Hello,

We equip small assembly plants with transport between store and line. We build to order, about 50 vehicles a year. Our customers now ask for a small driverless carrier that takes crates on its flat top and works in aisles where people walk.

It carries 100 kg at 5 km/h and runs six hours on a charge. The crates have a 400 x 300 mm base and stand in the middle of the top. Their centre of gravity may lie 80 mm off the middle in any direction and 130 mm above the top. The braking distance from full speed, fully laden on a dry floor, is 1 m at most. The vehicle may measure 750 x 530 mm over everything, must turn round within an 800 mm circle, and has its top no higher than 430 mm. Empty, it stays under 70 kg for our van's lift.

The floors are level indoor concrete with bumps and hollows up to 8 mm, and are mopped wet. Magnetic guide tape, RFID floor tags and charging docks are already there. A dock's tongue is 100 mm wide and 30 mm high, with its middle 76 mm above the floor. It has two upright contact plates, 56 mm apart between centres, and gives 28.4 V, 20 A. It may stand 10 mm off sideways or in height. ISO 3691-4 applies.

If the vehicle stops in an aisle, staff must be able to switch it off, push it away or charge it by hand with the load on. Our fitter must be able to change a drive or the battery on site without removing the other.

Building one may cost 12,000 euros, bought parts included. We have lathes, mills, welding, a sheet shop with rolls, and powder coating. Suppliers nearby do castings, plastics and rubber, extrusions, springs, gears, plating and circuit boards.

Regards

---

**Where it turns and what grips the floor**

The 800 mm circle sets the layout. With a fixed axle near the tail, even a 600 mm body turning about a point 200 behind its middle sweeps at least a 500 radius, so a 1,000 circle. I put two driven wheels at mid-length and steer by their speed difference. The body is 680 x 450 with bowed ends, and its farthest corner is 343 from the middle, which makes a 687 circle. The contact edges at its sides make it 709.

The stop is the hard load case. From 5 km/h (1.39 m/s), 1.3 m/s² gives 1.39² / 2.6 = 0.74 m. At 160 kg laden that is 208 N, or 104 N a tyre. Wheels fixed rigidly among four castors would hang free over an 8 mm hollow. Drive wheels pressed down by springs alone would need 104 / 0.4 = 260 N each on a poor floor. Empty, the vehicle weighs 589 N, so its four castors would share 69 N and it would rock.

So the load itself presses the tyres down. The frame stands on two nose castors and on two rockers. Each rocker pivots 160 behind the axle, with the drive wheel ahead and a tail castor 85 behind. With the load centred, the frame puts about 420 N on each pivot, and the tyre takes 420 x 85/245 = 146 N of it. A 53 N spring at the arm's tip adds 70 N, and the drive's own weight about 60 N. That makes about 275 N, so the stop asks a friction of 0.38. With the load at its forward corner the lighter tyre keeps about 200 N and needs about 0.5.

An 8 mm bump turns the rocker about 2.4 degrees, and rubber buffers stop it at 3. The pivot is a 12 mm C45 pin in bronze bushes. The arm is 8 mm S235, laser-cut, welded and zinc plated. It carries a sawn 50 x 25 aluminium beam for pivot and castor.

The castors are bought, 63 mm, rated 80 kg (785 N). In a stop with the load at the forward corner, one nose castor sees about 600 N. They stand so far into the corners that they swing only 3 to 6 mm inside the skirt.

**A drive that comes out sideways**

Stopping needs 104 N x 0.075 m = 7.8 N m a wheel. Pulling away at 0.5 m/s² with a rolling coefficient of 0.02 needs only 4.2. A 0.64 N m servo through a 16:1 planetary reducer at 90% gives 9.2 N m. At 5 km/h the 150 mm wheel turns at 177 rpm and the motor at 2,830, within its 3,000. The motor's spring brake holds 0.64 x 16 / 0.075 = 137 N at the tyre, so the brakes alone stop the vehicle in about 0.6 m if the tyres grip.

I could give the wheel its own axle and bearings and couple the reducer to it. But the reducer's tapered roller bearings are rated 2,300 N radial and 110 N m tilt, and they lie almost under the middle of the tread. A tyre sliding sideways at 0.6 gives 275 x 0.6 x 0.075 = 12 N m. The wheel therefore hangs on the reducer's flange by a turned cap. A turned aluminium cup holds the reducer inside the wheel. Both motors then fit end to end across the body, 8 mm apart.

With the shells off, the fitter removes the wheel, four screws and four plugs, and pulls cup, reducer and motor out through the arm. The polyurethane tyre is moulded on a plain ring, so a worn one is changed while reducer and motor stay in place.

**Frame, battery and skin**

The battery sits over the motors. At one end it would need length and would unbalance the axles. Its case ends at 332 and its handles at 364, which leaves room for strap and load plate under a top at 388.

The frame is mostly laser-cut 304 sheet, 3 and 4 mm, folded and TIG welded. Painted mild steel would be cheaper, but the threads and reamed holes made after welding would be bare steel over a wet floor. The guide sensor also wants little magnetic material near it, so its bracket is aluminium.

The load plate is 8 mm 6061 at about 1.9 kg; steel would weigh 5.5, and there is a 70 kg limit. With the centre of gravity 80 off both ways, one of its end screws can get 48% of the payload, which gives about 105 MPa at the root of that arm. The 8 mm bar that carries the nose castors sees about 57 MPa.

The cost aim decides the skin. Moulded shells need tools of, say, 40,000 euros, which is 800 a vehicle over the first year. Two 2 mm DC01 shells, cut, folded, rolled and powder coated, need none. They weigh about 5.4 and 5.2 kg, which leaves the vehicle close to its 70 kg.

**Seeing, docking and being pushed away**

The vehicle backs onto the dock and swings its tail as it turns, so one scanner at the nose isn't enough. A second looks out of the tail. Each sees through a slot from 128 to 168 high that runs round its end. The slots stop 113 from the seam, because the skirt below them hangs on the sheet that is left. A tongue of the deck stands 2 mm behind the skirt to back it against kicks.

The slot ends and the bulkheads' edges leave a blind triangle beside each wheel, about 230 long and 155 deep, where a turn on the spot would strike a leg unseen. So a rubber contact edge runs 480 along each side, low enough to meet a shoe, and stands out 36 of the 40 that the width allows. Its ends are 355 from the middle and the body's corners 343, so the edge touches first. The safety controller holds every turn, on the spot or in a curve, to 0.25 rad/s, so a curve of 1 m radius is taken at 0.25 m/s. On the spot it is 89 mm/s at those ends. A pressed edge takes the torque away and closes both brakes. If that takes 0.1 s, the end moves 9 mm, and 110 N a tyre on a wet floor stops the laden vehicle in 3 more. The edge is ordered with 13 of give after it has switched.

Two sprung copper contacts face back through a 130 x 56 window and lie 5 inside the skirt. A contactor keeps the plus contact dead away from the dock.

Stop button, key and display sit at the tail of the top. The display starts 226 behind the middle, and the crate ends at 200. Isolator, brake release and charge socket are in a recess in the side, where no load covers them.

The battery is 25.6 V, 40 Ah, with a 50 A main fuse. Two contactors in series feed the servo drives. A safety controller watches both encoders and switches the brakes itself. Cables pass the bulkheads in rubber grommets. They are tied under both decks and to the battery tray, with a loop to each motor for the rocker's movement.

**Putting it together**

The battery's ledges are tapped first. The frame is welded, and then its other threads are tapped and the pivot eyes reamed. Stop rods, rockers and castors follow, then the floor sensors, contacts, battery tray, scanners, bench-wired electronics plates and side panels. The load plate goes on, the battery is lowered through its hatch, and the drive units slide in from the sides. The top cover is laid on and plugged in while both ends are open. The shells slide in under it. The contact edges' rails go on over them with the four screws that also hold the skirts. Each edge's lead is drawn out through a hole in the front skirt and plugged in, and the rubber is snapped into its rail. Edges and shells come off first for service.

**Check against the order**

The model doesn't yet have one change called for below: its brake release still works only through the safety controller.

- Size: met. 680 x 522 of 750 x 530 over the contact edges, top at 388 and key in its switch at 427 of 430, turning circle 709 of 800. The radio's aerial, screwed on at the site, isn't counted: it must end within 42 of the top, or the buyer be asked to exempt it.
- Mass: to be weighed. The sums above use 60 kg, but the pieces as drawn add up to about 67, close to the limit of 70, and the new brake release comes on top. At 67 the stop takes 109 N a tyre and 8.1 of the 9.2 N m.
- Payload: to be tested with a proof load. The stresses worked above stay below half of yield, but the nose puts about 110 N m into a 3 mm bulkhead, whose stress is still to be worked out.
- Speed: met while the battery holds 24 V, at 2,830 of the motor's 3,000 rpm; to be tested near empty.
- Braking: 0.74 m calculated at a friction of 0.6; to be tested. On a wet floor at 0.4 I estimate up to 1.2 m for a load placed farther off the middle than the 80 mm. So at full speed the scanner's stop field reaches 1.7 m ahead of the nose: 1.2 to brake, 0.3 for 0.2 s of response and 0.2 to spare.
- Six hours: to be tested. An estimated mean of 120 W uses 720 of 1,024 Wh.
- Bumps of 8 mm: the travel is enough for one at a time. The frame stands on four points, so the least tyre load when only one side meets a bump is to be worked out, and the grip tested. The small castors aren't meant for sills.
- Wet mopping: not shown. The frame is stainless, but the motors, plugs and floor sensors have no sealing class yet; it must go into their orders.
- Tape and tags: the guide sensor sits 26 to 33 behind a steel skirt and the tag reader only 7 to 8; to be tested. If the steel disturbs them, the skirt needs a plastic window there.
- Dock: not shown yet. The window lets the tongue stand 15 off sideways and 13 in height, against the 10 asked, which leaves 5 and 3 for the vehicle's own parking error. That is to be measured, and the buyer asked whether the contact plates are at least 26 wide plus twice the sideways error.
- Stopped in the aisle: switching off and charging by hand are met; pushing away is missed. The brake release needs the key on, and a flat vehicle must get the hand charger before it can be pushed. With the isolator off or the safety controller failed, it can't be pushed at all. Before the first one is built, the brakes need a hold-to-run release that works only with the isolator off and depends on neither battery nor safety controller. Still to be worked out are its own supply, contacts that keep that supply off the controller's outputs, the lock by the isolator, and room and leads for them all.
- Drive and battery changes: met; the drives come out sideways and the 210 x 190 battery through a 224 x 200 hatch, so neither disturbs the other.
- ISO 3691-4: to be assessed. By the sum above, a turn on the spot uses 12 of the contact edges' 13 mm of give, but on an assumed 0.1 s. If controller and brakes take longer, the turn must be slower; that, and the edges' force on a leg, are to be tested. In a curve the vehicle also moves along and takes longer to stop, so its sides can swing out farther than that give, which the assessment must cover.
- 12,000 euros: not costed; parts and shop hours are to be priced before release. Sheet work without moulds, catalogue drives and bought castors serve it; the second scanner, the contact edges and the brake release still to be added work against it.

design.py (build123d, millimetres) builds the pieces and their assembly, and ends with product, the parts list, where each made piece names the folder of its shop programs. Its other words: bodies: what moves as one, the first standing still; joins: how the copies of a body hold; joints: a tree, each at 0 in the pose drawn; stops: copies that meet at the end of a range; couples: gears, screws, belts and cables; rolls: how it runs on the floor; springs: their two ends; cables: drawn only; order: each copy with the way it comes from, and how far; show: about six seconds of the product at work; along: threaded on before the wire is fixed; carries: the load of its use; yearly: how many are made in a year; spec: the ratings, loads, sizes and flows of such a product; drives: what moves each axis; tools: tool points with their payload. Part 1 of 3:

FILE: design.py
"""Compact collaborative AGV: 680 x 450, 100 kg payload, two drive wheels and four castors.

The frame stands on two castors in the corners of the nose and on two sprung rockers, each with a drive wheel ahead of its pivot and a castor behind it.
The nose points to -y; +x is the robot's left side.
"""
import math
import re

from build123d import *


# ---- Body
LENGTH, WIDTH = 680, 450
SKIRT_Z, TOP_Z = 25, 388
BOW_ANGLE, CORNER_R = 36, 30  # half the arc of each bowed end, and the corner beside it
CORNER_FLAT = 4  # straight between the two rolled radii
BOW_SIN, BOW_COS = math.sin(math.radians(BOW_ANGLE)), math.cos(math.radians(BOW_ANGLE))
BOW_R = (WIDTH / 2 - CORNER_FLAT * BOW_COS - CORNER_R * (1 - BOW_SIN)) / BOW_SIN
SIDE_END = LENGTH / 2 - BOW_R * (1 - BOW_COS) - CORNER_FLAT * BOW_SIN - CORNER_R * BOW_COS
SHELL_T, COVER_T, SEAM = 2, 4, 1
SHELL_H = TOP_Z - COVER_T - SKIRT_Z
LIP_W, LIP_END, LIP_RELIEF = 35, 230, 2  # the shells' top flanges
SLOT_Z, SLOT_H, SLOT_END, SLOT_R = 148, 40, 113, 6
WINDOW_Z, WINDOW_W, WINDOW_H = 196, 32, 16
DOCK_WINDOW = (130, 56)  # in the tail's skirt, for the dock's tongue
DOME_Z, DOME_D, DOME_RISE, DOME_NOTCH = 335, 40, 14, 42
DOME_NECK, DOME_SCREWS = 14, 26
SKIRT_SCREW_Y, SKIRT_SCREW_Z = 125, 54
SKIRT_HOLE, SKIRT_GAP = 6.6, 2  # room for the welded frame's scatter
EDGE_L, EDGE_W, EDGE_OUT, EDGE_FOOT = 480, 30, 36, 5  # contact edges along the skirt's sides; their feet clear the skirt screws' heads
EDGE_RAIL_W, EDGE_RAIL_H, EDGE_RAIL_T, EDGE_MOUTH = 26, 10, 2, 16
EDGE_LEAD_Y, EDGE_LEAD_HOLE = 160, 12
TOP_SCREW_X, TOP_SCREW_Y = 200, (25, 210)
TOP_SCREWS = [(s * TOP_SCREW_X, e * y) for s in (1, -1) for e in (-1, 1) for y in TOP_SCREW_Y]

# ---- Controls in the top cover
STOP_AT, KEY_AT, RESET_AT, AERIAL_AT, DISPLAY_AT = (83, 250), (-83, 250), (-135, 278), (122, 288), (0, 268)
PANEL_HOLE, PANEL_THREAD, AERIAL_HOLE, AERIAL_THREAD = 22.3, 22, 6.5, 6.35  # IEC 60947-5-1 and SMA holes
DISPLAY_FACE, DISPLAY_CASE, DISPLAY_DEPTH = (120, 84), (110, 74), 28
CLAMP, CLAMP_SCREW_X, JACK_X, JACK_L = (140, 30, 3), 30, 62, 30
KEY_TURN, KEY_BOW_D, KEY_BOW_Z, KEY_EYE_Z = 45, 23, 27, 23
RING_D, RING_DROP, TAG_L, TAG_W = 20, 25, 19, 11
STOP_STROKE, RESET_STROKE = 4, 1.5

# ---- Welded frame
SHEET = 3  # stainless sheet, and the inside radius of its folds
TRAY_Z, TRAY_T, TRAY_HALF, TRAY_SIDE_H = 26, 4, 137, 45
TRAY_TOP, TRAY_X = TRAY_Z + TRAY_T, WIDTH / 2 - SHELL_T
WELL_X, WELL_HALF = 128, 80  # wheel openings
BULKHEAD_Y, BULKHEAD_HALF = 118, 222
BULKHEAD_FOOT, BULKHEAD_STEP_Z = 214, 80
BAY = BULKHEAD_Y - SHEET
PLATE_T = 8  # load plate
FRAME_TOP = TOP_Z - COVER_T - PLATE_T
LOAD_HALF_X, LOAD_HALF_Y, LOAD_BAY, LOAD_HATCH = 221, 222, (340, 160), (224, 200)
REBATE_X = WIDTH / 2 - LIP_W - 2
POST, POST_WALL, POST_R, POST_CAP_T = 25, 2, 3, 6
POST_X, POST_Y = 202.5, BAY - POST / 2
POST_L = FRAME_TOP - POST_CAP_T - TRAY_TOP
POSTS = [(s * POST_X, e * POST_Y) for s in (1, -1) for e in (-1, 1)]
DECK_Z, DECK_HALF, DECK_L, DECK_TAPER, DECK_LIP = 109, 156, 200, 22.5, 18
DECK_UNDER = DECK_Z - SHEET
TONGUE_W = 132  # the deck's tip backs the skirt against a kick
TAPER_SIN, TAPER_COS = math.sin(math.radians(DECK_TAPER)), math.cos(math.radians(DECK_TAPER))
DECK_EDGE = DECK_L / TAPER_COS
CHEEK_H = DECK_UNDER - SHEET - TRAY_TOP  # it laps inside the lip, up to the fold
ARCH_FROM, ARCH_Z, ARCH_R = 37, 84, 28
CHEEK_L = 180
VENT_Z, VENT, REAR_VENT = 70, (190, 44), (110, 44)  # lightening window low in each bulkhead
TAIL_HALF, TAIL_L, TAIL_LIP = 74, 200, 45  # the tail deck is a narrow channel between the rockers' castors

# ---- Castors
CASTOR_H, CASTOR_D, CASTOR_W, TRAIL = 83, 63, 20, 20
CASTOR_X, CASTOR_Y, TAIL_CASTOR_Y = 140, 248, 245  # as far into the corners as their swing inside the skirt allows
CASTOR_PLATE, CASTOR_PLATE_T, CASTOR_HOLES, CASTOR_THREAD_L = 50, 3, 38, 12
BAR_T = DECK_Z - DECK_LIP - CASTOR_H  # the nose castors' bar lies under the deck's lips

# ---- Wheel drive; places along the axle are distances from the robot's middle
WHEEL_D, WHEEL_W, TRACK, TYRE_EDGE = 150, 40, 360, 4
AXLE_Z, RIM_X = WHEEL_D / 2, (TRACK - WHEEL_W) / 2
RIM_D, RIM_BORE, RIM_PCD, RIM_SCREWS, RIM_THREAD_L = 134, 106, 118, 8, 10
CAP_X, CAP_D, CAP_T, CAP_SPIGOT_L, CAP_SPIGOT_ID, CAP_BORE = RIM_X + WHEEL_W, 130, 8, 4, 98, 16
OUTPUT_D, OUTPUT_PCD, OUTPUT_RECESS, OUTPUT_DOWEL = 40, 31.5, 2, 5  # ISO 9409-1-31.5, with seven M5
CAP_DOWEL_HOLE = OUTPUT_DOWEL + 0.1  # the recess centres the cap, and the dowel only clocks it
FLANGE_D, FLANGE_T, FLANGE_PCD, FLANGE_SCREWS, REDUCER_PILOT, OUTPUT_REACH = 86, 4, 79, 8, 64, 19.5  # size 64 flange reducer, as PFHE064
REDUCER_L, RATIO = 90, 16
MOTOR_X = CAP_X + OUTPUT_RECESS - REDUCER_L
MOTOR_SIZE, MOTOR_PILOT, MOTOR_PCD, MOTOR_SHAFT, MOTOR_FLANGE_T = 60, 50, 70, 14, 8
STATOR_L, BRAKE_L, ENCODER_L = 62, 28, 18
ARM_T = 8
ARM_X = CASTOR_X - ARM_T / 2
STUB_X, STUB_D, STUB_BORE, STUB_END_T, STUB_PILOT_D, STUB_PILOT_L = ARM_X + ARM_T, 98, 88, 8, 92, 4
MOUNT_D, MOUNT_FLATS, MOUNT_T, MOUNT_SCREWS, MOUNT_DOWEL = 136, 110, 6, 84, (60, 0)  # the flange by which the drive unit is screwed to its arm
STUB_SEAT = CAP_X + OUTPUT_RECESS - OUTPUT_REACH - STUB_X
STUB_L = STUB_SEAT + STUB_END_T
FIT, LEAD_IN, CUT_PLAY = 0.04, 0.5, 0.3  # taken off a shaft that slips in; chamfer at every seat; added to a cut hole that takes a pilot
PRESS, DOWEL_PRESS = 0.04, 0.02  # interference of bushes and of dowels

# ---- Rockers
BEAM_W, BEAM_T = 50, 25
PIVOT_X, PIVOT_Y, PIVOT_Z, SWING = CASTOR_X, 160, CASTOR_H + BEAM_T / 2, 3  # the swing follows a bump or hollow of 10 under the tyre
ARM_TIP_H, ARM_TAIL_H, PLUG_WAY = 24, (38, 22), (50, 47)  # the motor's plugs pass through the notch above the arm's bore
ARM_TAIL_RAKE = 4  # the tail's lower corner stands back, clear of the rear bulkhead with the lower buffer pressed in
PIN_D, PIN_GROOVE_D, PIN_GROOVE_W, E_CLIP_T, PIN_END = 12, 9, 1.15, 1.1, 3
BUSH_OD, BUSH_L, BUSH_FLANGE_D, BUSH_FLANGE_T = 16, 12, 22, 2
CLEVIS_T, CLEVIS_EYE_R, CLEVIS_FOOT, KNEE_ANGLE, KNEE_FROM, KNEE_L = 4, 16, 17, 55, 8, 50
CLEVIS_GAP = BEAM_W + 2 * BUSH_FLANGE_T + 0.6
PIN_HALF = CLEVIS_GAP / 2 + CLEVIS_T + 0.3
DOWEL_D, DOWEL_L, BEAM_DOWEL_L = 4, 10, 30
SEAT_Y, SEAT_L, SEAT_SCREWS = 95, 34, (32, 18)
ROCKER_WINDOW = (54, 35)
ROD_X, ROD_Y, ROD_D, ROD_L, ROD_TAP_L = 112, -80, 10, 2 * (AXLE_Z - TRAY_TOP), 17
STOP_LUG, STOP_LUG_SLOT, ARM_SHIFT = (44, 40), 12, 4  # the arm is lowered ARM_SHIFT ahead of its place, clear of the bulkhead
BUFFER_D, BUFFER_H, STOP_WASHER = 25, 28, (6.4, 35, 2)
SPRING_D, SPRING_WIRE, SPRING_COILS, SPRING_FREE, SPRING_L = 33, 2.2, 6, 86, (ROD_L - ARM_T) / 2  # it stands on the lug, round the upper buffer

# ---- Battery
BATTERY, SHELF_Z, SHELF_HALF, SHELF_LIP, SHELF_LIP_L = (210, 190, 180), 149, 109.5, 42, 170
LEDGE, LEDGE_RELIEF, LEDGE_X, LEDGE_SCREW_Y = (64, 18, 6), (32, 2), 60, 104.5
SPAN = BAY - 3  # tray and strap lie on ledges, and end short of the welded bay's scatter
BATTERY_Z = SHELF_Z + SHEET
BATTERY_TOP = BATTERY_Z + BATTERY[2]
PAD, PAD_SQUEEZE = (44, 180, 10), 3
STRAP_Z = BATTERY_TOP + PAD[2] - PAD_SQUEEZE
STRAP_W, STRAP_T = 56, 4
SHELF_SCREWS = [(s * LEDGE_X, e * LEDGE_SCREW_Y) for e in (-1, 1) for s in (-1, 1)]

# ---- Service recess in the right side of the tail; places are seen from outside, from the recess's middle
SERVICE, SERVICE_Z, SERVICE_DEPTH, SERVICE_WINDOW = (110, 120), 305, 26, (90, 100)
SERVICE_X, SERVICE_Y = TRAY_X - SKIRT_GAP - SERVICE_DEPTH, BULKHEAD_Y + SERVICE[0] / 2
ISOLATOR_AT, RELEASE_AT, SOCKET_AT = (-7, -23), (-24, 30), (15, 30)
ISOLATOR, ISOLATOR_SCREWS, KNOB_D = (60, 46, 36), 48, 34

# ---- Panels and cable ways
PANEL_T = 3
SIDE_PANEL, SIDE_PANEL_Z, SIDE_SCREW_PITCH = (226, 196), 272, 170
SIDE_PANEL_X = POST_X + POST / 2
DRIVE, DRIVE_Z, DRIVE_HOLES = (140, 90, 32), 245, (124, 70)
E_PLATE, E_PLATE_Z, E_PLATE_HOLES, E_WINDOW = (264, 164), 260, (244, 144), (226, 132)
TIE_W, TIE_T, TIE_LOOP, TIE_SLOT = 4.8, 1.2, 10, (3, 6)
DECK_TIE_Y, SHELF_TIE_Z, MOTOR_LEAD_Y, SAFE_LEAD_Y = 172, 180, 15, -45
SHELF_TIE_Y = (SAFE_LEAD_Y, -MOTOR_LEAD_Y, MOTOR_LEAD_Y)
GROMMET_X, GROMMET_Z, GROMMET_HOLE, GROMMET_BORE = 160, (220, 305), 40, 34
SMALL_HOLE, SMALL_BORE, BATTERY_LEAD_X, BATTERY_LEAD_Z, DECK_GROMMET_Y = 24, 18, 60, 358, 145
RAIL_L, RAIL_Y, RAIL_H, RAIL_SCREW_X, MODULE_H = 250, 35, 7.5, 95, 90  # EN 60715, 35 x 7.5
END_CLAMP, RAIL_ROW = (9.5, 55, 35), 220
BOARD, BOARD_T, BOARD_AT, BOARD_HOLES, STANDOFF_L = (120, 80), 1.6, (-50, 25), (110, 70), 10
FUSE_AT, RESISTOR_AT, FUSE_BOX_AT, BLOCK_AT = (48, 28), (22, 28), (88, 28), (-30, -42)
CONTACTORS_AT = ((85, -42), (25, -42), (-88, -42))
FUSE_EARS, UNIT_EARS, EAR_T = 60, 36, 3

# ---- Scanner and floor units
SCANNER_Y, SCANNER_Z, SCANNER_W, SCANNER_BACK, SCANNER_H, HOOD_H = 282, 114, 102, 54, 116, 60
STAND_W, STAND_H, STAND_FOOT, STAND_T = 90, 120, 50, 8
SCANNER_SCREWS, SCANNER_SCREW_Z, STAND_SCREWS, STAND_DOWELS, STAND_HOLE_Y = 73, 205, 60, 28, 30
STAND_Y = SCANNER_Y - SCANNER_BACK
HANGER_Y, HANGER_W, HANGER_TOP, HANGER_SCREWS, HANGER_SCREW_IN = 308, 130, 32, 80, 22
SENSOR_Z, SENSOR_SCREWS, SENSOR_SCREW_Z, SENSOR_T = 28, 100, 46, 25
READER_Z, READER_SCREWS, READER_HOLE = 66, 30, 14

# ---- Charging contacts, facing back through the tail's skirt
BLOCK_L, BLOCK_W, BLOCK_H, BLOCK_SCREWS, BLOCK_THREAD_L, CONTACT_X = 120, 60, 50, (104, 30), 11, 28
CONTACT_D, CONTACT_HEAD, CONTACT_STEM, CONTACT_THREAD_L, CONTACT_STROKE, CONTACT_RECESS = 28, 7, 10, 12.5, 20, 5
CONTACT_Y, CONTACT_Z = LENGTH / 2 - CONTACT_RECESS - CONTACT_HEAD, DECK_UNDER - BLOCK_W / 2
BLOCK_Y = CONTACT_Y - CONTACT_STROKE - BLOCK_H / 2
POCKET_D, POCKET_H, CONTACT_PLAY, CONTACT_FLAT, CONTACT_SLOPE = 15, 20, 0.15, 6, 15
CONTACT_BEVEL = (CONTACT_D - CONTACT_FLAT) / 2 * math.tan(math.radians(CONTACT_SLOPE))
CONTACT_SPRING_D, CONTACT_WIRE, CONTACT_COILS, CONTACT_FREE = 14, 1.2, 9, 55

# ---- Standard parts
PITCH = {3: 0.5, 4: 0.7, 5: 0.8, 6: 1}
CLEAR = {3: 3.4, 4: 4.5, 5: 5.5, 6: 6.6}
SINK = {4: 8.96, 6: 13.44}
CLINCH_HOLE, STANDOFF_D = 5.4, 4.2
WELD_NUT, WELD_HOLE, WELD_PILOT_L = {4: (9, 3.5), 5: (10, 4)}, {4: 6, 5: 7}, 0.6  # DIN 929: across flats, height
RIVET_NUT_D, RIVET_NUT_HEAD, RIVET_NUT_L, RIVET_NUT_THREAD = 6, 7, 11, 6
PLASTIC_THREAD_L = 10.5  # M4 threads in the plastic cases of bought units

# ---- Plugs: the place on the unit, the way the lead leaves, and the plug's diameter
UP, DOWN, PLUG_L = (0, 0, 1), (0, 0, -1), 12
EAST, WEST, NORTH, SOUTH = (1, 0, 0), (-1, 0, 0), (0, 1, 0), (0, -1, 0)
LOW = -MODULE_H / 2
PLUGS = {
    "Battery": {"plus": ((-BATTERY_LEAD_X, 70, BATTERY_LEAD_Z - BATTERY_Z), NORTH, 11), "minus": ((BATTERY_LEAD_X, 70, BATTERY_LEAD_Z - BATTERY_Z), NORTH, 11),
                "data": ((BATTERY_LEAD_X, -70, BATTERY_LEAD_Z - BATTERY_Z), SOUTH, 9)},
    "Fuse holder": {"in": ((0, 15, 24), UP, 11), "out": ((0, -15, 24), UP, 11)},
    "Isolator": {"in": ((-18, -10, -ISOLATOR[2]), DOWN, 11), "out": ((-18, 10, -ISOLATOR[2]), DOWN, 11)},
    "Fuse box": {"in": ((0, 15, 24), UP, 11), "out": ((12, -15, 24), UP, 11), "dock": ((-12, -15, 24), UP, 9), "socket": ((12, 24, 15), NORTH, 8), "control": ((-12, 24, 15), NORTH, 7)},
    "Contactor": {"in": ((8, 2, 48), UP, 11), "out": ((-8, 2, 48), UP, 11), "coil": ((20, -5, 48), UP, 7), "in tap": ((20, 7, 48), UP, 8), "out tap": ((-20, 7, 48), UP, 8)},
    "Precharge resistor": {"in": ((0, 12, 16), UP, 8), "out": ((0, -12, 16), UP, 8)},
    "Terminal block": {"plus": ((0, 7, 32), UP, 11), "minus": ((-20, 7, 32), UP, 11), "left": ((-15, -8, 32), UP, 12), "right": ((15, -8, 32), UP, 12),
                       "control": ((15, 7, 32), UP, 7), "charge": ((0, -8, 32), UP, 9), "socket": ((-15, -13.5, 20), SOUTH, 8)},
    "Servo drive": {"supply": ((0, 25, DRIVE[2]), UP, 14), "motor": ((MOTOR_LEAD_Y, -20, DRIVE[2]), UP, 13), "encoder": ((-MOTOR_LEAD_Y, -20, DRIVE[2]), UP, 10),
                    "can": ((-50, 10, DRIVE[2]), UP, 8), "enable": ((50, 10, DRIVE[2]), UP, 8), "logic": ((-30, 30, DRIVE[2]), UP, 8)},
    "Computer": {"supply": ((-30, -25, 80), UP, 8), "lan": ((-20, 25, 80), UP, 10), "guide": ((-35, LOW, 22), SOUTH, 8), "tags": ((-35, LOW, 42), SOUTH, 8),
                 "left": ((30, LOW, 42), SOUTH, 8), "right": ((-15, LOW, 62), SOUTH, 8), "board": ((15, LOW, 62), SOUTH, 9), "aerial": ((30, 25, 80), UP, 7), "battery": ((5, 25, 80), UP, 8)},
    "Ethernet switch": {"supply": ((0, -30, 70), UP, 8), "computer": ((0, 25, 70), UP, 10), "safety": ((0, 10, 70), UP, 10), "display": ((0, -LOW, 42), NORTH, 10)},
    "Converter": {"in": ((0, LOW, 42), SOUTH, 9), "computer": ((-5, -15, 80), UP, 8), "switch": ((-5, -30, 80), UP, 8), "safety": ((5, -3, 80), UP, 8)},
    "Safety controller": {"supply": ((15, -3, 85), UP, 8), "lan": ((15, 10, 85), UP, 10), "scanner": ((-10, -20, 85), UP, 9), "stop": ((-20, 25, 85), UP, 8), "reset": ((-20, 10, 85), UP, 8),
                          "left": ((20, LOW, 22), SOUTH, 8), "right": ((-20, LOW, 22), SOUTH, 8), "first": ((-20, LOW, 42), SOUTH, 8), "second": ((-20, LOW, 62), SOUTH, 8),
                          "rear scanner": ((20, LOW, 62), SOUTH, 9), "left brake": ((20, LOW, 42), SOUTH, 8), "left speed": ((0, LOW, 42), SOUTH, 9),
                          "right brake": ((0, LOW, 22), SOUTH, 8), "right speed": ((0, LOW, 62), SOUTH, 9), "release": ((-20, -LOW, 62), NORTH, 8), "inhibit": ((-20, -LOW, 22), NORTH, 8),
                          "left edge": ((15, -30, 85), UP, 8), "right edge": ((-20, -33, 85), UP, 8)},
    "Scanner": {"system": ((-SCANNER_W / 2, 30, 100), WEST, 12)},
    "Guide sensor": {"bus": ((0, 44, SENSOR_T), UP, 10)},
    "Tag reader": {"bus": ((0, READER_Z, 0), DOWN, 11)},
    "Contact edge": {"signal": ((-EDGE_LEAD_Y, 0, EDGE_FOOT), DOWN, 8)},
    "Display": {"supply": ((25, -28, -DISPLAY_DEPTH), DOWN, 8), "lan": ((-25, -28, -DISPLAY_DEPTH), DOWN, 10)},
    "Stop switch": {"contacts": ((0, 0, -36), DOWN, 10)},
    "Key switch": {"contacts": ((0, 0, -36), DOWN, 10)},
    "Reset switch": {"contacts": ((0, 0, -24), DOWN, 10)},
    "Brake release switch": {"contacts": ((0, 0, -24), DOWN, 10)},
    "Charge socket": {"plus": ((-2.5, 5, -24), DOWN, 8), "minus": ((-2.5, -5, -24), DOWN, 8), "inhibit": ((6, 0, -24), DOWN, 6)},
    "Aerial socket": {"coax": ((0, 0, -10), DOWN, 4.4)},
    "Dome lamp": {"supply": ((0, 0, -16), DOWN, 10)},
    "Motor stator": {"power": ((-MOTOR_LEAD_Y, 37, -44), UP, 12)},
    "Motor brake": {"coil": ((0, MOTOR_SIZE / 2, -BRAKE_L / 2), NORTH, 8)},
    "Motor encoder": {"signal": ((MOTOR_LEAD_Y, 37, -4), UP, 9), "safe": ((-8, MOTOR_SIZE / 2, -ENCODER_L / 2), NORTH, 9)},
}
# Headers on the power board
HEADERS = {"plus": (40, -20), "minus": (40, -25), "key": (40, 25), "converter": (15, -25), "display": (15, 30), "left lamp": (-40, 30), "right lamp": (-15, 30), "charge": (-10, -25), "computer": (-35, -25),
           "left drive": (-35, 8), "right drive": (26, -33)}

BASE = (Align.CENTER, Align.CENTER, Align.MIN)
HANG = (Align.CENTER, Align.CENTER, Align.MAX)


# ---- Features that many pieces share
def pair(pitch, y=0):
    return [(-pitch / 2, y), (pitch / 2, y)]


def corners(x, y):
    return pair(x, -y / 2) + pair(x, y / 2)


def ring(pcd, count, start=0):
    return [(pcd / 2 * math.cos(a), pcd / 2 * math.sin(a)) for a in (math.radians(start + 360 * k / count) for k in range(count))]


def turned(*points):
    """Revolves a half section of (diameter, z) points about Z; a third number chamfers that corner."""
    with BuildSketch(Plane.XZ) as section:
        Polygon(*[(p[0] / 2, p[1]) for p in points], align=None)
        for d, z, size in (p for p in points if len(p) == 3):
            chamfer(section.vertices().sort_by_distance((d / 2, z, 0))[0], size)
    revolve(section.sketch, axis=Axis.Z)


def fold(edge, outward, rise, length, high, t):
    """A flange folded square at an inside radius of t. edge: the middle of the flat's edge, on its outer face."""
    outward, rise = Vector(outward), Vector(rise)
    with BuildSketch(Plane(Vector(edge) + rise * 2 * t, x_dir=outward, z_dir=outward.cross(rise))) as section:
        Circle(2 * t)
        Circle(t, mode=Mode.SUBTRACT)
        Rectangle(2 * t, 2 * t, align=(Align.MIN, Align.MAX), mode=Mode.INTERSECT)
        with Locations((t, 0)):
            Rectangle(t, high - 2 * t, align=(Align.MIN, Align.MIN))
    extrude(section.sketch, amount=length / 2, both=True)


def holes(plane, points, d, depth):
    """Holes of diameter d that go from the plane into the piece."""
    with Locations(*[plane.location * Pos(*p) for p in points]):
        Cylinder(d / 2, depth, align=HANG, mode=Mode.SUBTRACT)


def tapped(plane, points, d, depth):
    """Blind threads, drilled three pitches deeper."""
    holes(plane, points, d, depth)
    holes(plane, points, d - PITCH[d], depth + 3 * PITCH[d])


def block(size, radius, z=0, at=(0, 0)):
    """A box with rounded upright edges, standing on z."""
    with BuildSketch(Plane.XY.offset(z)) as plan:
        with Locations(at):
            RectangleRounded(size[0], size[1], radius)
    extrude(plan.sketch, amount=size[2])


def hexagon(across_flats, z, height, mode=Mode.ADD):
    with BuildSketch(Plane.XY.offset(z)) as plan:
        RegularPolygon(across_flats / 2, 6, major_radius=False)
    extrude(plan.sketch, amount=height, mode=mode)


def tie_slots(plane, points, depth=SHEET):
    """Two slots for a cable tie at each of the points; the lead runs along the plane's y."""
    with Locations(*[plane.location * Pos(x + u, y) for x, y in points for u, _ in pair(TIE_LOOP + TIE_SLOT[0])]):
        Box(*TIE_SLOT, depth, align=HANG, mode=Mode.SUBTRACT)


def plugs(unit):
    """The unit's sockets, each with its keyed plug in place."""
    for at, way, d in PLUGS[unit].values():
        with Locations(Plane(at, z_dir=way)):
            Cylinder(d / 2, PLUG_L, align=BASE)
            with Locations((d / 2, 0, 0)):
                Box(1.6, 2, PLUG_L / 2, align=BASE)


# ---- Skin
def end_outline(inset=0):
    """The plan of one half of the body, from the seam round the nose."""
    with BuildSketch() as plan:
        with BuildLine():
            side = Line((WIDTH / 2 - inset, 0), (WIDTH / 2 - inset, -SIDE_END))
            corner = JernArc(side @ 1, side % 1, CORNER_R - inset, BOW_ANGLE - 90)
            flat = PolarLine(corner @ 1, CORNER_FLAT, direction=corner % 1)
            mirror([side, corner, flat], about=Plane.YZ)
            JernArc(flat @ 1, flat % 1, BOW_R - inset, -2 * BOW_ANGLE)
            Line((inset - WIDTH / 2, 0), side @ 0)
        make_face()
    return plan.sketch


def make_front_shell(edge_leads=True):
    """Origin: the middle of the seam, at the skirt's edge. The contact edges' leads come out through the front skirt only."""
    with BuildPart() as shell:
        extrude(end_outline(), amount=SHELL_H, dir=UP)
        extrude(end_outline(SHELL_T), amount=SHELL_H, dir=UP, mode=Mode.SUBTRACT)
        with BuildSketch(Plane.YZ):
            Rectangle(SEAM, 2 * SHELL_H)
            with Locations((-SLOT_END, SLOT_Z - SKIRT_Z)):
                RectangleRounded(LENGTH / 2, SLOT_H, SLOT_R, align=(Align.MAX, Align.CENTER))
            with Locations((0, DOME_Z - SKIRT_Z)):
                Circle(DOME_NOTCH / 2)
            with Locations((-SKIRT_SCREW_Y, SKIRT_SCREW_Z - SKIRT_Z)):
                Circle(SKIRT_HOLE / 2)
            with Locations((0, SHELL_H)):
                Rectangle(LIP_END, 4 * SHELL_T, align=(Align.MAX, Align.CENTER))
            with Locations((-LIP_END - LIP_RELIEF / 2, SHELL_H)):
                SlotCenterToCenter(4 * SHELL_T, LIP_RELIEF, rotation=90)
        extrude(amount=WIDTH, both=True, mode=Mode.SUBTRACT)
        for s in (1, -1):
            fold((s * WIDTH / 2, -(LIP_END + SEAM / 2) / 2, SHELL_H - 2 * SHELL_T), UP, (-s, 0, 0), LIP_END - SEAM / 2, LIP_W, SHELL_T)
        holes(Plane.XY.offset(SHELL_H), [p for p in TOP_SCREWS if p[1] < 0], CLEAR[5], SHELL_T)
        if edge_leads:
            holes(Plane.YZ.offset(WIDTH / 2), [(-EDGE_LEAD_Y, SKIRT_SCREW_Z - SKIRT_Z)], EDGE_LEAD_HOLE, WIDTH)
        with BuildSketch(Plane.XZ):  # window for the scanner's status digit
            with Locations((0, WINDOW_Z - SKIRT_Z)):
                SlotOverall(WINDOW_W, WINDOW_H)
        extrude(amount=LENGTH, mode=Mode.SUBTRACT)
    return shell.part


def make_rear_shell():
    """Drawn nose to -y, like the front shell."""
    with BuildPart() as shell:
        add(make_front_shell(edge_leads=False))
        with BuildSketch(Plane.YZ):  # mouth of the service recess
            with Locations((-SERVICE_Y, SERVICE_Z - SKIRT_Z)):
                RectangleRounded(*SERVICE_WINDOW, SLOT_R)
        extrude(amount=WIDTH, mode=Mode.SUBTRACT)
        with BuildSketch(Plane.XZ):  # the dock's tongue comes in here
            with Locations((0, CONTACT_Z - SKIRT_Z)):
                RectangleRounded(*DOCK_WINDOW, SLOT_R)
        extrude(amount=LENGTH, mode=Mode.SUBTRACT)
    return shell.part


def make_top_cover():
    with BuildPart() as cover:
        extrude(end_outline(), amount=COVER_T, dir=UP)
        mirror(about=Plane.XZ)
        with BuildSketch():
            with Locations(STOP_AT, KEY_AT, RESET_AT):
                Circle(PANEL_HOLE / 2)
            with Locations(AERIAL_AT):
                Circle(AERIAL_HOLE / 2)
            with Locations(DISPLAY_AT):
                RectangleRounded(DISPLAY_CASE[0] + 1, DISPLAY_CASE[1] + 1, 3)
        extrude(amount=COVER_T, mode=Mode.SUBTRACT)
        with Locations(*[(x, y, COVER_T) for x, y in TOP_SCREWS]):
            CounterSinkHole(CLEAR[4] / 2, SINK[4] / 2, counter_sink_angle=90)
    return cover.part


# ---- Frame
def make_base_tray():
    flat = TRAY_X - 2 * TRAY_T
    with BuildPart() as tray:
        Box(2 * flat, 2 * TRAY_HALF, TRAY_T, align=BASE)
        for s in (1, -1):
            fold((s * flat, 0, 0), (s, 0, 0), UP, 2 * TRAY_HALF, TRAY_SIDE_H, TRAY_T)
        with BuildSketch():  # the wheel openings run out through the sides, so that wheel and drive unit come off outward
            with Locations(*pair(2 * TRAY_X)):
                RectangleRounded(2 * (TRAY_X - WELL_X), 2 * WELL_HALF, 10)
        extrude(amount=TRAY_SIDE_H, mode=Mode.SUBTRACT)
        holes(Plane.XY.offset(TRAY_T), pair(2 * ROD_X, ROD_Y), CLEAR[6], TRAY_T)
        holes(Plane.YZ.offset(TRAY_X), pair(2 * SKIRT_SCREW_Y, SKIRT_SCREW_Z - TRAY_Z), WELD_HOLE[5], 2 * TRAY_X)
    return tray.part


def bulkhead(vent):
    """Drawn flat: x across the robot, y up from the tray."""
    with BuildPart() as wall:
        with BuildSketch() as blank:
            Rectangle(2 * BULKHEAD_FOOT, FRAME_TOP - TRAY_TOP, align=(Align.CENTER, Align.MIN))
            with Locations((0, BULKHEAD_STEP_Z - TRAY_TOP)):
                Rectangle(2 * BULKHEAD_HALF, FRAME_TOP - BULKHEAD_STEP_Z, align=(Align.CENTER, Align.MIN))
            fillet(blank.vertices().filter_by(lambda v: v.Y > 0), 2)
            with Locations((0, -TRAY_TOP)):
                with Locations((0, E_PLATE_Z)):
                    RectangleRounded(*E_WINDOW, 6, mode=Mode.SUBTRACT)
                    with Locations(*corners(*E_PLATE_HOLES)):
                        Circle(WELD_HOLE[4] / 2, mode=Mode.SUBTRACT)
                with Locations((0, VENT_Z)):
                    RectangleRounded(*vent, 15, mode=Mode.SUBTRACT)
                with Locations(*[p for z in GROMMET_Z for p in pair(2 * GROMMET_X, z)]):
                    Circle(GROMMET_HOLE / 2, mode=Mode.SUBTRACT)
                with Locations(*pair(2 * BATTERY_LEAD_X, BATTERY_LEAD_Z)):
                    Circle(SMALL_HOLE / 2, mode=Mode.SUBTRACT)
        extrude(amount=SHEET)
    return wall.part


def make_bulkhead():
    return bulkhead(VENT)


def make_rear_bulkhead():
    with BuildPart() as wall:
        add(bulkhead(REAR_VENT))
        with BuildSketch():  # the rockers pass through
            with Locations(*pair(2 * PIVOT_X, PIVOT_Z - TRAY_TOP)):
                RectangleRounded(*ROCKER_WINDOW, 3)
        extrude(amount=SHEET, mode=Mode.SUBTRACT)
    return wall.part


def deck_edge(s, along):
    """A point on the line where the nose deck's side begins to fold."""
    return Vector(s * (DECK_HALF - along * TAPER_SIN), -along * TAPER_COS)


STAND_HOLES_Y = BULKHEAD_Y - STAND_Y + STAND_HOLE_Y
HANGER_HOLES_Y = BULKHEAD_Y - HANGER_Y + HANGER_SCREW_IN
BLOCK_HOLES = [(x, BULKHEAD_Y - BLOCK_Y + y) for x, y in corners(*BLOCK_SCREWS)]


def deck_blank(outline):
    """The flat of either deck, with its tongue and the holes for scanner and leads. Origin: the middle of the edge that meets the bulkhead, on the underside."""
    with BuildPart() as deck:
        with BuildSketch():
            with Locations((0, BULKHEAD_Y + BOW_R - LENGTH / 2)):
                Circle(BOW_R - SHELL_T - SKIRT_GAP)
            Rectangle(TONGUE_W, LENGTH, align=(Align.CENTER, Align.MAX), mode=Mode.INTERSECT)
            Polygon(*outline, align=None)
        extrude(amount=SHEET)
        top = Plane.XY.offset(SHEET)
        holes(top, pair(STAND_SCREWS, STAND_HOLES_Y), WELD_HOLE[5], SHEET)
        holes(top, pair(STAND_DOWELS, STAND_HOLES_Y), DOWEL_D, SHEET)
        holes(top, [(0, BULKHEAD_Y - DECK_GROMMET_Y)], SMALL_HOLE, SHEET)
        tie_slots(top, [(0, BULKHEAD_Y - DECK_TIE_Y)])
    return deck.part


def make_nose_deck():
    with BuildPart() as deck:
        add(deck_blank([deck_edge(1, DECK_EDGE), deck_edge(1, 0), deck_edge(-1, 0), deck_edge(-1, DECK_EDGE)]))
        for s in (1, -1):
            fold(deck_edge(s, DECK_EDGE / 2) + (0, 0, SHEET), (s * TAPER_COS, -TAPER_SIN, 0), DOWN, DECK_EDGE, DECK_LIP, SHEET)
        holes(Plane.XY.offset(SHEET), pair(HANGER_SCREWS, HANGER_HOLES_Y), WELD_HOLE[4], SHEET)
    return deck.part


def make_tail_deck():
    """Drawn nose to -y, like the nose deck."""
    flat = TAIL_HALF - 2 * SHEET
    with BuildPart() as deck:
        add(deck_blank([(flat, -TAIL_L), (flat, 0), (-flat, 0), (-flat, -TAIL_L)]))
        for s in (1, -1):
            fold((s * flat, -TAIL_L / 2, SHEET), (s, 0, 0), DOWN, TAIL_L, TAIL_LIP, SHEET)
        holes(Plane.XY.offset(SHEET), BLOCK_HOLES, CLEAR[4], SHEET)
    return deck.part


def make_nose_cheek():
    """Drawn flat: x along the deck's edge, y up from the tray. The castor swings under the arch, and its bar lies against the step."""
    step = (CASTOR_Y - CASTOR_PLATE / 2 - BULKHEAD_Y - SHEET * TAPER_SIN) / TAPER_COS
    with BuildPart() as cheek:
        with BuildSketch() as blank:
            Rectangle(CHEEK_L, CHEEK_H, align=(Align.MIN, Align.MIN))
            with Locations((ARCH_FROM, 0)):
                RectangleRounded(CHEEK_L, 2 * (ARCH_Z - TRAY_TOP), ARCH_R, align=(Align.MIN, Align.CENTER), mode=Mode.SUBTRACT)
            with Locations((step, 0)):
                Rectangle(CHEEK_L, CASTOR_H + BAR_T - TRAY_TOP, align=(Align.MIN, Align.MIN), mode=Mode.SUBTRACT)
            fillet(blank.vertices().group_by(Axis.Y)[0].sort_by(Axis.X)[1:], 5)
        extrude(amount=SHEET)
    return cheek.part


BAR_THREADS = [(u + x, y) for u, _ in pair(2 * CASTOR_X) for x, y in corners(CASTOR_HOLES, CASTOR_HOLES)]


def make_castor_bar():
    """It is welded across the nose, under the deck's lips and cheeks, and reaches into both corners."""
    with BuildPart() as bar:
        block((2 * CASTOR_X + CASTOR_PLATE + 4, CASTOR_PLATE, BAR_T), 4)
        holes(Plane.XY.offset(BAR_T), BAR_THREADS, 5, BAR_T)
    return bar.part


POST_HOLES = [SIDE_PANEL_Z - TRAY_TOP + s * SIDE_SCREW_PITCH / 2 for s in (-1, 1)]


def make_post():
    with BuildPart() as post:
        with BuildSketch():
            RectangleRounded(POST, POST, POST_R)
            RectangleRounded(POST - 2 * POST_WALL, POST - 2 * POST_WALL, POST_R - POST_WALL, mode=Mode.SUBTRACT)
        extrude(amount=POST_L)
        with Locations(*[Plane((POST / 2, 0, z), z_dir=EAST) for z in POST_HOLES]):
            CounterSinkHole(RIVET_NUT_D / 2, RIVET_NUT_HEAD / 2, POST_WALL, 90)
    return post.part


def make_post_cap():
    with BuildPart() as cap:
        block((POST, POST, POST_CAP_T), POST_R)
        holes(Plane.XY.offset(POST_CAP_T), [(0, 0)], 6, POST_CAP_T)
    return cap.part


def make_load_plate():
    with BuildPart() as plate:
        with BuildSketch() as blank:
            Rectangle(2 * LOAD_HALF_X, 2 * LOAD_HALF_Y)
            with Locations((0, LOAD_HALF_Y), (0, -LOAD_HALF_Y)):
                Rectangle(*LOAD_BAY, mode=Mode.SUBTRACT)
            fillet(blank.vertices(), 8)
            RectangleRounded(*LOAD_HATCH, 8, mode=Mode.SUBTRACT)  # the battery and its strap lift out here
            RectangleRounded(STRAP_W + 6, 2 * BULKHEAD_Y, 3, mode=Mode.SUBTRACT)
        extrude(amount=PLATE_T)
        with Locations(*[(x, 0, PLATE_T) for x, _ in pair(2 * LOAD_HALF_X)]):  # rebates for the shells' flanges
            Box(2 * (LOAD_HALF_X - REBATE_X), 2 * LOAD_HALF_Y, SHELL_T, align=HANG, mode=Mode.SUBTRACT)
        with Locations(*[(x, y, PLATE_T - SHELL_T) for x, y in POSTS]):
            CounterSinkHole(CLEAR[6] / 2, SINK[6] / 2, counter_sink_angle=90)
        holes(Plane.XY.offset(PLATE_T), TOP_SCREWS, 4, PLATE_T)
    return plate.part


def make_battery_ledge():
    """Origin under its thread. Only the two feet of the +y edge are welded to the bulkhead, 16 from the thread, which is tapped beforehand."""
    with BuildPart() as ledge:
        with BuildSketch() as blank:
            with Locations((0, BAY - LEDGE_SCREW_Y)):
                Rectangle(*LEDGE[:2], align=(Align.CENTER, Align.MAX))
                SlotOverall(LEDGE_RELIEF[0], 2 * LEDGE_RELIEF[1], mode=Mode.SUBTRACT)
            fillet(blank.vertices().group_by(Axis.Y)[0], 3)
        extrude(amount=LEDGE[2])
        holes(Plane.XY.offset(LEDGE[2]), [(0, 0)], 5, LEDGE[2])
    return ledge.part


def make_battery_tray():
    flat = SHELF_HALF - 2 * SHEET
    with BuildPart() as tray:
        with BuildSketch():
            Rectangle(2 * flat, 2 * SPAN)
            with Locations((0, -BAY), (0, BAY)):  # these notches pass the strap's ledges
                RectangleRounded(LEDGE[0] + 6, 2 * LEDGE[1] + 6, 3, mode=Mode.SUBTRACT)
        extrude(amount=SHEET)
        for s in (1, -1):
            fold((s * flat, 0, 0), (s, 0, 0), UP, SHELF_LIP_L, SHELF_LIP, SHEET)
        holes(Plane.XY.offset(SHEET), SHELF_SCREWS, CLEAR[6], SHEET)
        tie_slots(Plane.YZ.offset(SHELF_HALF), [(y, SHELF_TIE_Z - SHELF_Z) for y in SHELF_TIE_Y], 2 * SHELF_HALF)
    return tray.part


def make_battery_strap():
    with BuildPart() as strap:
        block((STRAP_W, 2 * SPAN, STRAP_T), 5)
        holes(Plane.XY.offset(STRAP_T), [(0, -LEDGE_SCREW_Y), (0, LEDGE_SCREW_Y)], CLEAR[6], STRAP_T)
    return strap.part


def make_battery_pad():
    with BuildPart() as pad:
        block(PAD, 5)
    return pad.part


def make_side_panel():
    """Drawn flat, seen from outside. It carries a servo drive, as its heat sink, and a dome lamp."""
    with BuildPart() as panel:
        block((*SIDE_PANEL, PANEL_T), 5)
        top = Plane.XY.offset(PANEL_T)
        holes(top, corners(2 * POST_Y, SIDE_SCREW_PITCH), CLEAR[4], PANEL_T)
        holes(top, [(x, y + DRIVE_Z - SIDE_PANEL_Z) for x, y in corners(*DRIVE_HOLES)], CLEAR[4], PANEL_T)
        holes(top, [(0, DOME_Z - SIDE_PANEL_Z)], DOME_NECK + 0.5, PANEL_T)
        holes(top, pair(DOME_SCREWS, DOME_Z - SIDE_PANEL_Z), CLEAR[4], PANEL_T)
    return panel.part


def make_service_plate():
    """Drawn flat, seen from outside. The +x edge is welded to the rear bulkhead; three flanges close the recess up to the shell."""
    long, high = SERVICE[0] - 2 * SHEET, SERVICE[1] - 4 * SHEET
    with BuildPart() as plate:
        with Locations((SHEET, 0, 0)):
            Box(long, high, SHEET, align=BASE)
        fold((SHEET - long / 2, 0, 0), WEST, UP, high - 2 * SHEET, SERVICE_DEPTH, SHEET)
        for s in (1, -1):
            fold((1.5 * SHEET, s * high / 2, 0), (0, s, 0), UP, long - SHEET, SERVICE_DEPTH, SHEET)
        top = Plane.XY.offset(SHEET)
        holes(top, [RELEASE_AT, SOCKET_AT], PANEL_HOLE, SHEET)
        holes(top, [ISOLATOR_AT], KNOB_D + 1, SHEET)
        holes(top, [(ISOLATOR_AT[0] + x, y) for x, y in pair(ISOLATOR_SCREWS, ISOLATOR_AT[1])], CLEAR[4], SHEET)
    return plate.part


RAIL_SCREWS = pair(2 * RAIL_SCREW_X, RAIL_Y)
STANDOFFS = [(BOARD_AT[0] + x, BOARD_AT[1] + y) for x, y in corners(*BOARD_HOLES)]
UNIT_SCREWS = [(x, y + s * ears / 2) for (x, y), ears in [*[(at, FUSE_EARS) for at in (FUSE_AT, RESISTOR_AT, FUSE_BOX_AT)], *[(at, UNIT_EARS) for at in (BLOCK_AT, *CONTACTORS_AT)]] for s in (-1, 1)]


def make_control_plate():
    with BuildPart() as plate:
        block((*E_PLATE, PANEL_T), 5)
        holes(Plane.XY.offset(PANEL_T), corners(*E_PLATE_HOLES), CLEAR[4], PANEL_T)
        holes(Plane.XY.offset(PANEL_T), RAIL_SCREWS, CLINCH_HOLE, PANEL_T)
    return plate.part


def make_power_plate():
    with BuildPart() as plate:
        block((*E_PLATE, PANEL_T), 5)
        holes(Plane.XY.offset(PANEL_T), corners(*E_PLATE_HOLES), CLEAR[4], PANEL_T)
        holes(Plane.XY.offset(PANEL_T), UNIT_SCREWS, CLINCH_HOLE, PANEL_T)
        holes(Plane.XY.offset(PANEL_T), STANDOFFS, STANDOFF_D, PANEL_T)
    return plate.part


def make_power_board():
    with BuildPart() as board:
        block((*BOARD, BOARD_T), 3)
        holes(Plane.XY.offset(BOARD_T), corners(*BOARD_HOLES), 3.2, BOARD_T)
    return board.part


def make_scanner_bracket():
    """A length of 120 x 50 x 8 angle, its heel on the X axis."""
    with BuildPart() as stand:
        with BuildSketch(Plane.YZ):
            Rectangle(STAND_FOOT, STAND_T, align=(Align.MIN, Align.MIN))
            Rectangle(STAND_T, STAND_H, align=(Align.MIN, Align.MIN))
        extrude(amount=STAND_W / 2, both=True)
        holes(Plane.XY.offset(STAND_T), pair(STAND_SCREWS, STAND_HOLE_Y), CLEAR[5], STAND_T)
        holes(Plane.XY.offset(STAND_T), pair(STAND_DOWELS, STAND_HOLE_Y), DOWEL_D - DOWEL_PRESS, STAND_T)
        holes(Plane.XZ, pair(SCANNER_SCREWS, SCANNER_SCREW_Z - DECK_Z), CLEAR[5], STAND_T)
    return stand.part


def make_floor_bracket():
    """Origin: the outer corner of the fold, under the nose deck."""
    with BuildPart() as hanger:
        with Locations((0, 2 * PANEL_T, 0)):
            Box(HANGER_W, HANGER_TOP - 2 * PANEL_T, PANEL_T, align=(Align.CENTER, Align.MIN, Align.MAX))
        fold((0, 2 * PANEL_T, 0), SOUTH, DOWN, HANGER_W, DECK_UNDER - TRAY_Z, PANEL_T)
        holes(Plane.XY, pair(HANGER_SCREWS, HANGER_SCREW_IN), CLEAR[4], PANEL_T)
        holes(Plane.XZ, pair(SENSOR_SCREWS, SENSOR_SCREW_Z - DECK_UNDER) + pair(READER_SCREWS, READER_Z - DECK_UNDER), CLEAR[4], PANEL_T)
        holes(Plane.XZ, [(0, READER_Z - DECK_UNDER)], READER_HOLE, PANEL_T)
    return hanger.part


def make_display_clamp():
    """A bar across the display's back; a jack screw at each end pushes on the cover and draws the bezel down."""
    with BuildPart() as clamp:
        block(CLAMP, 5)
        holes(Plane.XY.offset(CLAMP[2]), pair(2 * CLAMP_SCREW_X), CLEAR[4], CLAMP[2])
        holes(Plane.XY.offset(CLAMP[2]), pair(2 * JACK_X), CLINCH_HOLE, CLAMP[2])
    return clamp.part


# ---- Rockers
MOUNT_HOLES = corners(MOUNT_SCREWS, MOUNT_SCREWS)


def make_arm_plate():
    """Origin on the axle, x toward the tail, y up. It serves both sides. Motor and reducer pass through its bore, from outside."""
    seat, end = CASTOR_H - ARM_T - AXLE_Z, SEAT_Y + SEAT_L / 2
    with BuildPart() as arm:
        with BuildSketch() as blank:
            Circle(MOUNT_D / 2)
            Rectangle(MOUNT_D, MOUNT_FLATS, mode=Mode.INTERSECT)
            Polygon((0, seat - ARM_TAIL_H[0]), (WELL_HALF, seat - ARM_TAIL_H[0]), (end - ARM_TAIL_RAKE, seat - ARM_TAIL_H[1]), (end, seat), (0, seat), align=None)
            Rectangle(STOP_LUG[1] / 2 + 6 - ROD_Y, ARM_TIP_H, align=(Align.MAX, Align.CENTER))
            fillet(blank.vertices().filter_by(lambda v: v.X < end), 5)
            Circle((STUB_PILOT_D + CUT_PLAY) / 2, mode=Mode.SUBTRACT)
            RectangleRounded(*PLUG_WAY, 3, align=(Align.CENTER, Align.MIN), mode=Mode.SUBTRACT)
        extrude(amount=ARM_T)
        holes(Plane.XY.offset(ARM_T), MOUNT_HOLES, 6, ARM_T)
        holes(Plane.XY.offset(ARM_T), [MOUNT_DOWEL], DOWEL_D - DOWEL_PRESS, ARM_T)
    return arm.part


def make_stop_lug():
    """Origin on the rod's axis, in the middle of the thickness; the +x edge is welded to the arm."""
    with BuildPart() as lug:
        with BuildSketch() as blank:
            with Locations((ARM_X - ROD_X, 0)):
                Rectangle(*STOP_LUG, align=(Align.MAX, Align.CENTER))
            fillet(blank.vertices().group_by(Axis.X)[0], 8)
            SlotCenterToCenter(2 * ARM_SHIFT, STOP_LUG_SLOT, rotation=90, mode=Mode.SUBTRACT)
        extrude(amount=ARM_T / 2, both=True)
    return lug.part


def make_beam_seat():
    """It is welded on the arm plate's upper edge."""
    with BuildPart() as seat:
        block((BEAM_W, SEAT_L, ARM_T), 3)
        holes(Plane.XY.offset(ARM_T), corners(*SEAT_SCREWS), 6, ARM_T)
        holes(Plane.XY.offset(ARM_T), pair(SEAT_SCREWS[0]), DOWEL_D, ARM_T)
    return seat.part


BEAM_FROM, BEAM_TO = SEAT_Y - SEAT_L / 2, TAIL_CASTOR_Y + CASTOR_PLATE / 2
BEAM_SCREWS, BEAM_DOWELS = [(x, SEAT_Y + y) for x, y in corners(*SEAT_SCREWS)], pair(SEAT_SCREWS[0], SEAT_Y)
BEAM_THREADS = [(x, TAIL_CASTOR_Y + y) for x, y in corners(CASTOR_HOLES, CASTOR_HOLES)]


def make_castor_beam():
    """A length of flat bar with the arm at one end, the castor at the other and the pivot's bushes between. Origin above the axle, on its underside."""
    with BuildPart() as beam:
        with Locations((0, BEAM_FROM, 0)):
            Box(BEAM_W, BEAM_TO - BEAM_FROM, BEAM_T, align=(Align.CENTER, Align.MIN, Align.MIN))
        holes(Plane.YZ.offset(BEAM_W / 2), [(PIVOT_Y, BEAM_T / 2)], BUSH_OD, BEAM_W)
        chamfer(beam.edges().filter_by(GeomType.CIRCLE), LEAD_IN)
        holes(Plane.XY.offset(BEAM_T), BEAM_SCREWS, CLEAR[6], BEAM_T)
        holes(Plane.XY.offset(BEAM_T), BEAM_DOWELS, DOWEL_D - DOWEL_PRESS, BEAM_T)
        tapped(Plane((0, 0, 0), WEST, DOWN), BEAM_THREADS, 5, CASTOR_THREAD_L)
    return beam.part


EYE = (PIVOT_Y - BULKHEAD_Y, PIVOT_Z - TRAY_TOP)
KNEE = Plane(Pos(0, CLEVIS_FOOT) * Rot(KNEE_ANGLE, 0, 0) * Pos(0, KNEE_FROM + KNEE_L / 2, -2 * CLEVIS_T))  # the middle of the web's outer face


def make_pivot_clevis():
    """Two cheeks, welded to the rear bulkhead and the tray, and folded from a sloping web that braces them. Origin: the middle of the corner between bulkhead and tray."""
    flat, high = CLEVIS_GAP / 2 - CLEVIS_T, EYE[1] + CLEVIS_EYE_R
    with BuildPart() as clevis:
        with BuildSketch(Plane.YZ.offset(CLEVIS_GAP / 2)) as cheek:
            Polygon((0, 0), (CLEVIS_FOOT, 0), (CLEVIS_FOOT + high / math.tan(math.radians(KNEE_ANGLE)), high), (0, high), align=None)
            fillet(cheek.vertices().sort_by(Axis.X)[-1], CLEVIS_EYE_R)
            with Locations(EYE):
                Circle(PIN_D / 2, mode=Mode.SUBTRACT)
        mirror(extrude(amount=CLEVIS_T), about=Plane.YZ)
        with Locations(KNEE):
            Box(2 * flat, KNEE_L, CLEVIS_T, align=BASE)
        for s in (1, -1):
            fold(KNEE.origin + (s * flat, 0, 0), (s, 0, 0), KNEE.z_dir, KNEE_L, 3 * CLEVIS_T, CLEVIS_T)
    return clevis.part

def make_pivot_pin():
    d, end = PIN_D - FIT, PIN_HALF + PIN_GROOVE_W + PIN_END
    with BuildPart() as pin:
        turned((0, -end), (d, -end, 1), (d, end, 1), (0, end))
        with Locations(*[(0, 0, s * (PIN_HALF + PIN_GROOVE_W / 2)) for s in (1, -1)]):
            Cylinder(PIN_D, PIN_GROOVE_W, mode=Mode.SUBTRACT)
            Cylinder(PIN_GROOVE_D / 2, PIN_GROOVE_W)
    return pin.part


def make_stop_rod():
    with BuildPart() as rod:
        turned((0, 0), (ROD_D, 0, LEAD_IN), (ROD_D, ROD_L, LEAD_IN), (0, ROD_L))
        for end in (Plane((0, 0, 0), EAST, DOWN), Plane.XY.offset(ROD_L)):
            tapped(end, [(0, 0)], 6, ROD_TAP_L)
    return rod.part


def sleeve(bore, d, length):
    with BuildPart() as tube:
        with BuildSketch():
            Circle(d / 2)
            Circle(bore / 2, mode=Mode.SUBTRACT)
        extrude(amount=length)
    return tube.part


def make_buffer():
    return sleeve(ROD_D - 0.4, BUFFER_D, BUFFER_H)


def make_rocker_spring():
    return sleeve(SPRING_D - 2 * SPRING_WIRE, SPRING_D, SPRING_L)


def make_pivot_bush():
    with BuildPart() as bush:
        turned((PIN_D, -BUSH_L), (BUSH_OD + PRESS, -BUSH_L, LEAD_IN), (BUSH_OD + PRESS, 0), (BUSH_FLANGE_D, 0), (BUSH_FLANGE_D, BUSH_FLANGE_T), (PIN_D, BUSH_FLANGE_T, LEAD_IN))
    return bush.part


# ---- Wheel drive
FLANGE_HOLES = ring(FLANGE_PCD, FLANGE_SCREWS, 180 / FLANGE_SCREWS)
OUTPUT_PIN, *OUTPUT_HOLES = ring(OUTPUT_PCD, 8, 45)


def make_stub_axle():
    """A flanged cup that holds the reducer inside the wheel, and comes off the arm with reducer and motor. Origin on the face that meets the arm; the pilot's bore is 64 H7."""
    with BuildPart() as stub:
        turned((STUB_BORE, -STUB_PILOT_L, LEAD_IN), (STUB_PILOT_D, -STUB_PILOT_L, LEAD_IN), (STUB_PILOT_D, 0), (MOUNT_D, 0), (MOUNT_D, MOUNT_T), (STUB_D, MOUNT_T), (STUB_D, STUB_L, LEAD_IN),
               (REDUCER_PILOT, STUB_L, LEAD_IN), (REDUCER_PILOT, STUB_SEAT, LEAD_IN), (STUB_BORE, STUB_SEAT))
        Box(2 * MOUNT_D, MOUNT_FLATS, 4 * STUB_L, mode=Mode.INTERSECT)  # the flats clear the floor
        holes(Plane.XY.offset(MOUNT_T), MOUNT_HOLES, CLEAR[6], MOUNT_T)
        holes(Plane.XY.offset(MOUNT_T), [MOUNT_DOWEL], CLEAR[4], MOUNT_T)
        holes(Plane.XY.offset(STUB_L), FLANGE_HOLES, 4, STUB_END_T)
    return stub.part


def make_wheel_rim():
    """A plain ring, which comes off with a worn tyre and is cast anew."""
    with BuildPart() as rim:
        turned((RIM_BORE, 0, LEAD_IN), (RIM_D, 0), (RIM_D, WHEEL_W), (RIM_BORE, WHEEL_W, LEAD_IN))
        tapped(Plane.XY.offset(WHEEL_W), ring(RIM_PCD, RIM_SCREWS), 5, RIM_THREAD_L)
    return rim.part


def make_tyre():
    with BuildPart() as tyre:
        with BuildSketch(Plane.XZ) as section:
            with BuildLine():
                crown = ThreePointArc((WHEEL_D / 2 - 1, 0), (WHEEL_D / 2, WHEEL_W / 2), (WHEEL_D / 2 - 1, WHEEL_W))
                Polyline(crown @ 1, (RIM_D / 2, WHEEL_W), (RIM_D / 2, 0), crown @ 0)
            make_face()
            fillet(section.vertices().group_by(Axis.X)[-1], TYRE_EDGE)
        revolve(axis=Axis.Z)
    return tyre.part


def make_drive_cap():
    """Origin on the face that meets the rim. It carries the rim on the reducer's output flange, whose bearings are the wheel's only ones."""
    spigot = RIM_BORE - FIT
    with BuildPart() as cap:
        turned((CAP_SPIGOT_ID, -CAP_SPIGOT_L), (spigot, -CAP_SPIGOT_L, LEAD_IN), (spigot, 0), (CAP_D, 0, LEAD_IN), (CAP_D, CAP_T, 1), (CAP_BORE, CAP_T),
               (CAP_BORE, OUTPUT_RECESS), (OUTPUT_D, OUTPUT_RECESS), (OUTPUT_D, 0, LEAD_IN), (CAP_SPIGOT_ID, 0))
        top = Plane.XY.offset(CAP_T)
        holes(top, ring(RIM_PCD, RIM_SCREWS) + OUTPUT_HOLES, CLEAR[5], CAP_T)
        holes(top, [OUTPUT_PIN], CAP_DOWEL_HOLE, CAP_T)
    return cap.part


# The reducer's and the motor's origin is the face where they meet.
REDUCER_SEAT, INPUT_END, ADAPTER_L = REDUCER_L - OUTPUT_REACH, 66, 22
MOTOR_HOLES = ring(MOTOR_PCD, 4, 45)


def make_reducer_case():
    back, nose = REDUCER_SEAT - FLANGE_T, REDUCER_L - 4
    with BuildPart() as case:
        block((MOTOR_SIZE, MOTOR_SIZE, ADAPTER_L), 4)
        turned((0, ADAPTER_L), (MOTOR_SIZE - 1, ADAPTER_L), (MOTOR_SIZE - 1, back - 12), (70, back - 12, 1), (70, back), (FLANGE_D, back), (FLANGE_D, REDUCER_SEAT, LEAD_IN),
               (REDUCER_PILOT - FIT, REDUCER_SEAT), (REDUCER_PILOT - FIT, nose, 1), (0, nose))
        under = Plane((0, 0, 0), EAST, DOWN)
        holes(under, [(0, 0)], MOTOR_PILOT, 3.5)
        holes(under, [(0, 0)], 28.1, INPUT_END)
        holes(Plane.XY.offset(32.05), [(0, 0)], 42, 8.1)  # the input's bearing
        holes(Plane.XY.offset(REDUCER_L), [(0, 0)], OUTPUT_D + 0.1, REDUCER_L - INPUT_END)
        holes(Plane.XY.offset(INPUT_END + 12.05), [(0, 0)], 54.2, 12.1)  # the planet carrier, between its tapered roller bearings
        add(sleeve(51.8, 56, 1.15), mode=Mode.SUBTRACT)  # groove of the flange's O-ring
        holes(under, MOTOR_HOLES, 5, 11)
        holes(Plane.XY.offset(REDUCER_SEAT), FLANGE_HOLES, CLEAR[4], FLANGE_T)
    return case.part


def make_reducer_input():
    with BuildPart() as hub:
        turned((MOTOR_SHAFT, 4, LEAD_IN), (28, 4), (28, 24), (41.9, 24), (41.9, 32), (28, 32), (28, 40), (12, 40), (12, INPUT_END + 10), (0, INPUT_END + 10), (0, 32), (MOTOR_SHAFT, 32))
        with Locations((MOTOR_SHAFT / 2, 0, 0)):
            Box(4.6, 5, 30, align=BASE, mode=Mode.SUBTRACT)
    return hub.part


def make_reducer_output():
    with BuildPart() as flange:
        turned((0, INPUT_END + 10.2), (12.2, INPUT_END + 10.2), (12.2, INPUT_END), (54, INPUT_END), (54, INPUT_END + 12), (OUTPUT_D - FIT, INPUT_END + 12),
               (OUTPUT_D - FIT, REDUCER_L, LEAD_IN), (0, REDUCER_L))
        holes(Plane.XY.offset(REDUCER_L), OUTPUT_HOLES, 5, 9)
        holes(Plane.XY.offset(REDUCER_L), [OUTPUT_PIN], OUTPUT_DOWEL, 5)
    return flange.part


def motor_barrel(z, length):
    """The motor's square body, grooved at the corners for the flange screws."""
    with BuildSketch(Plane.XY.offset(z)) as section:
        Rectangle(MOTOR_SIZE, MOTOR_SIZE)
        with Locations(*corners(MOTOR_SIZE, MOTOR_SIZE)):
            RectangleRounded(22, 22, 5.5, mode=Mode.SUBTRACT)
    extrude(section.sketch, amount=-length)


def make_motor_stator():
    with BuildPart() as stator:
        motor_barrel(0, STATOR_L)
        block((MOTOR_SIZE, MOTOR_SIZE, MOTOR_FLANGE_T), 4, -MOTOR_FLANGE_T)
        turned((0, 0), (MOTOR_PILOT - FIT, 0), (MOTOR_PILOT - FIT, 3, LEAD_IN), (0, 3))
        holes(Plane.XY.offset(3), [(0, 0)], MOTOR_SHAFT + 0.1, STATOR_L + 3)
        holes(Plane.XY.offset(-12), [(0, 0)], 31, STATOR_L - 20)
        holes(Plane.XY, MOTOR_HOLES, CLEAR[5], MOTOR_FLANGE_T)
        with Locations((-12, 37, -44)):
            Box(20, 14, 16, align=HANG)
        plugs("Motor stator")
    return stator.part
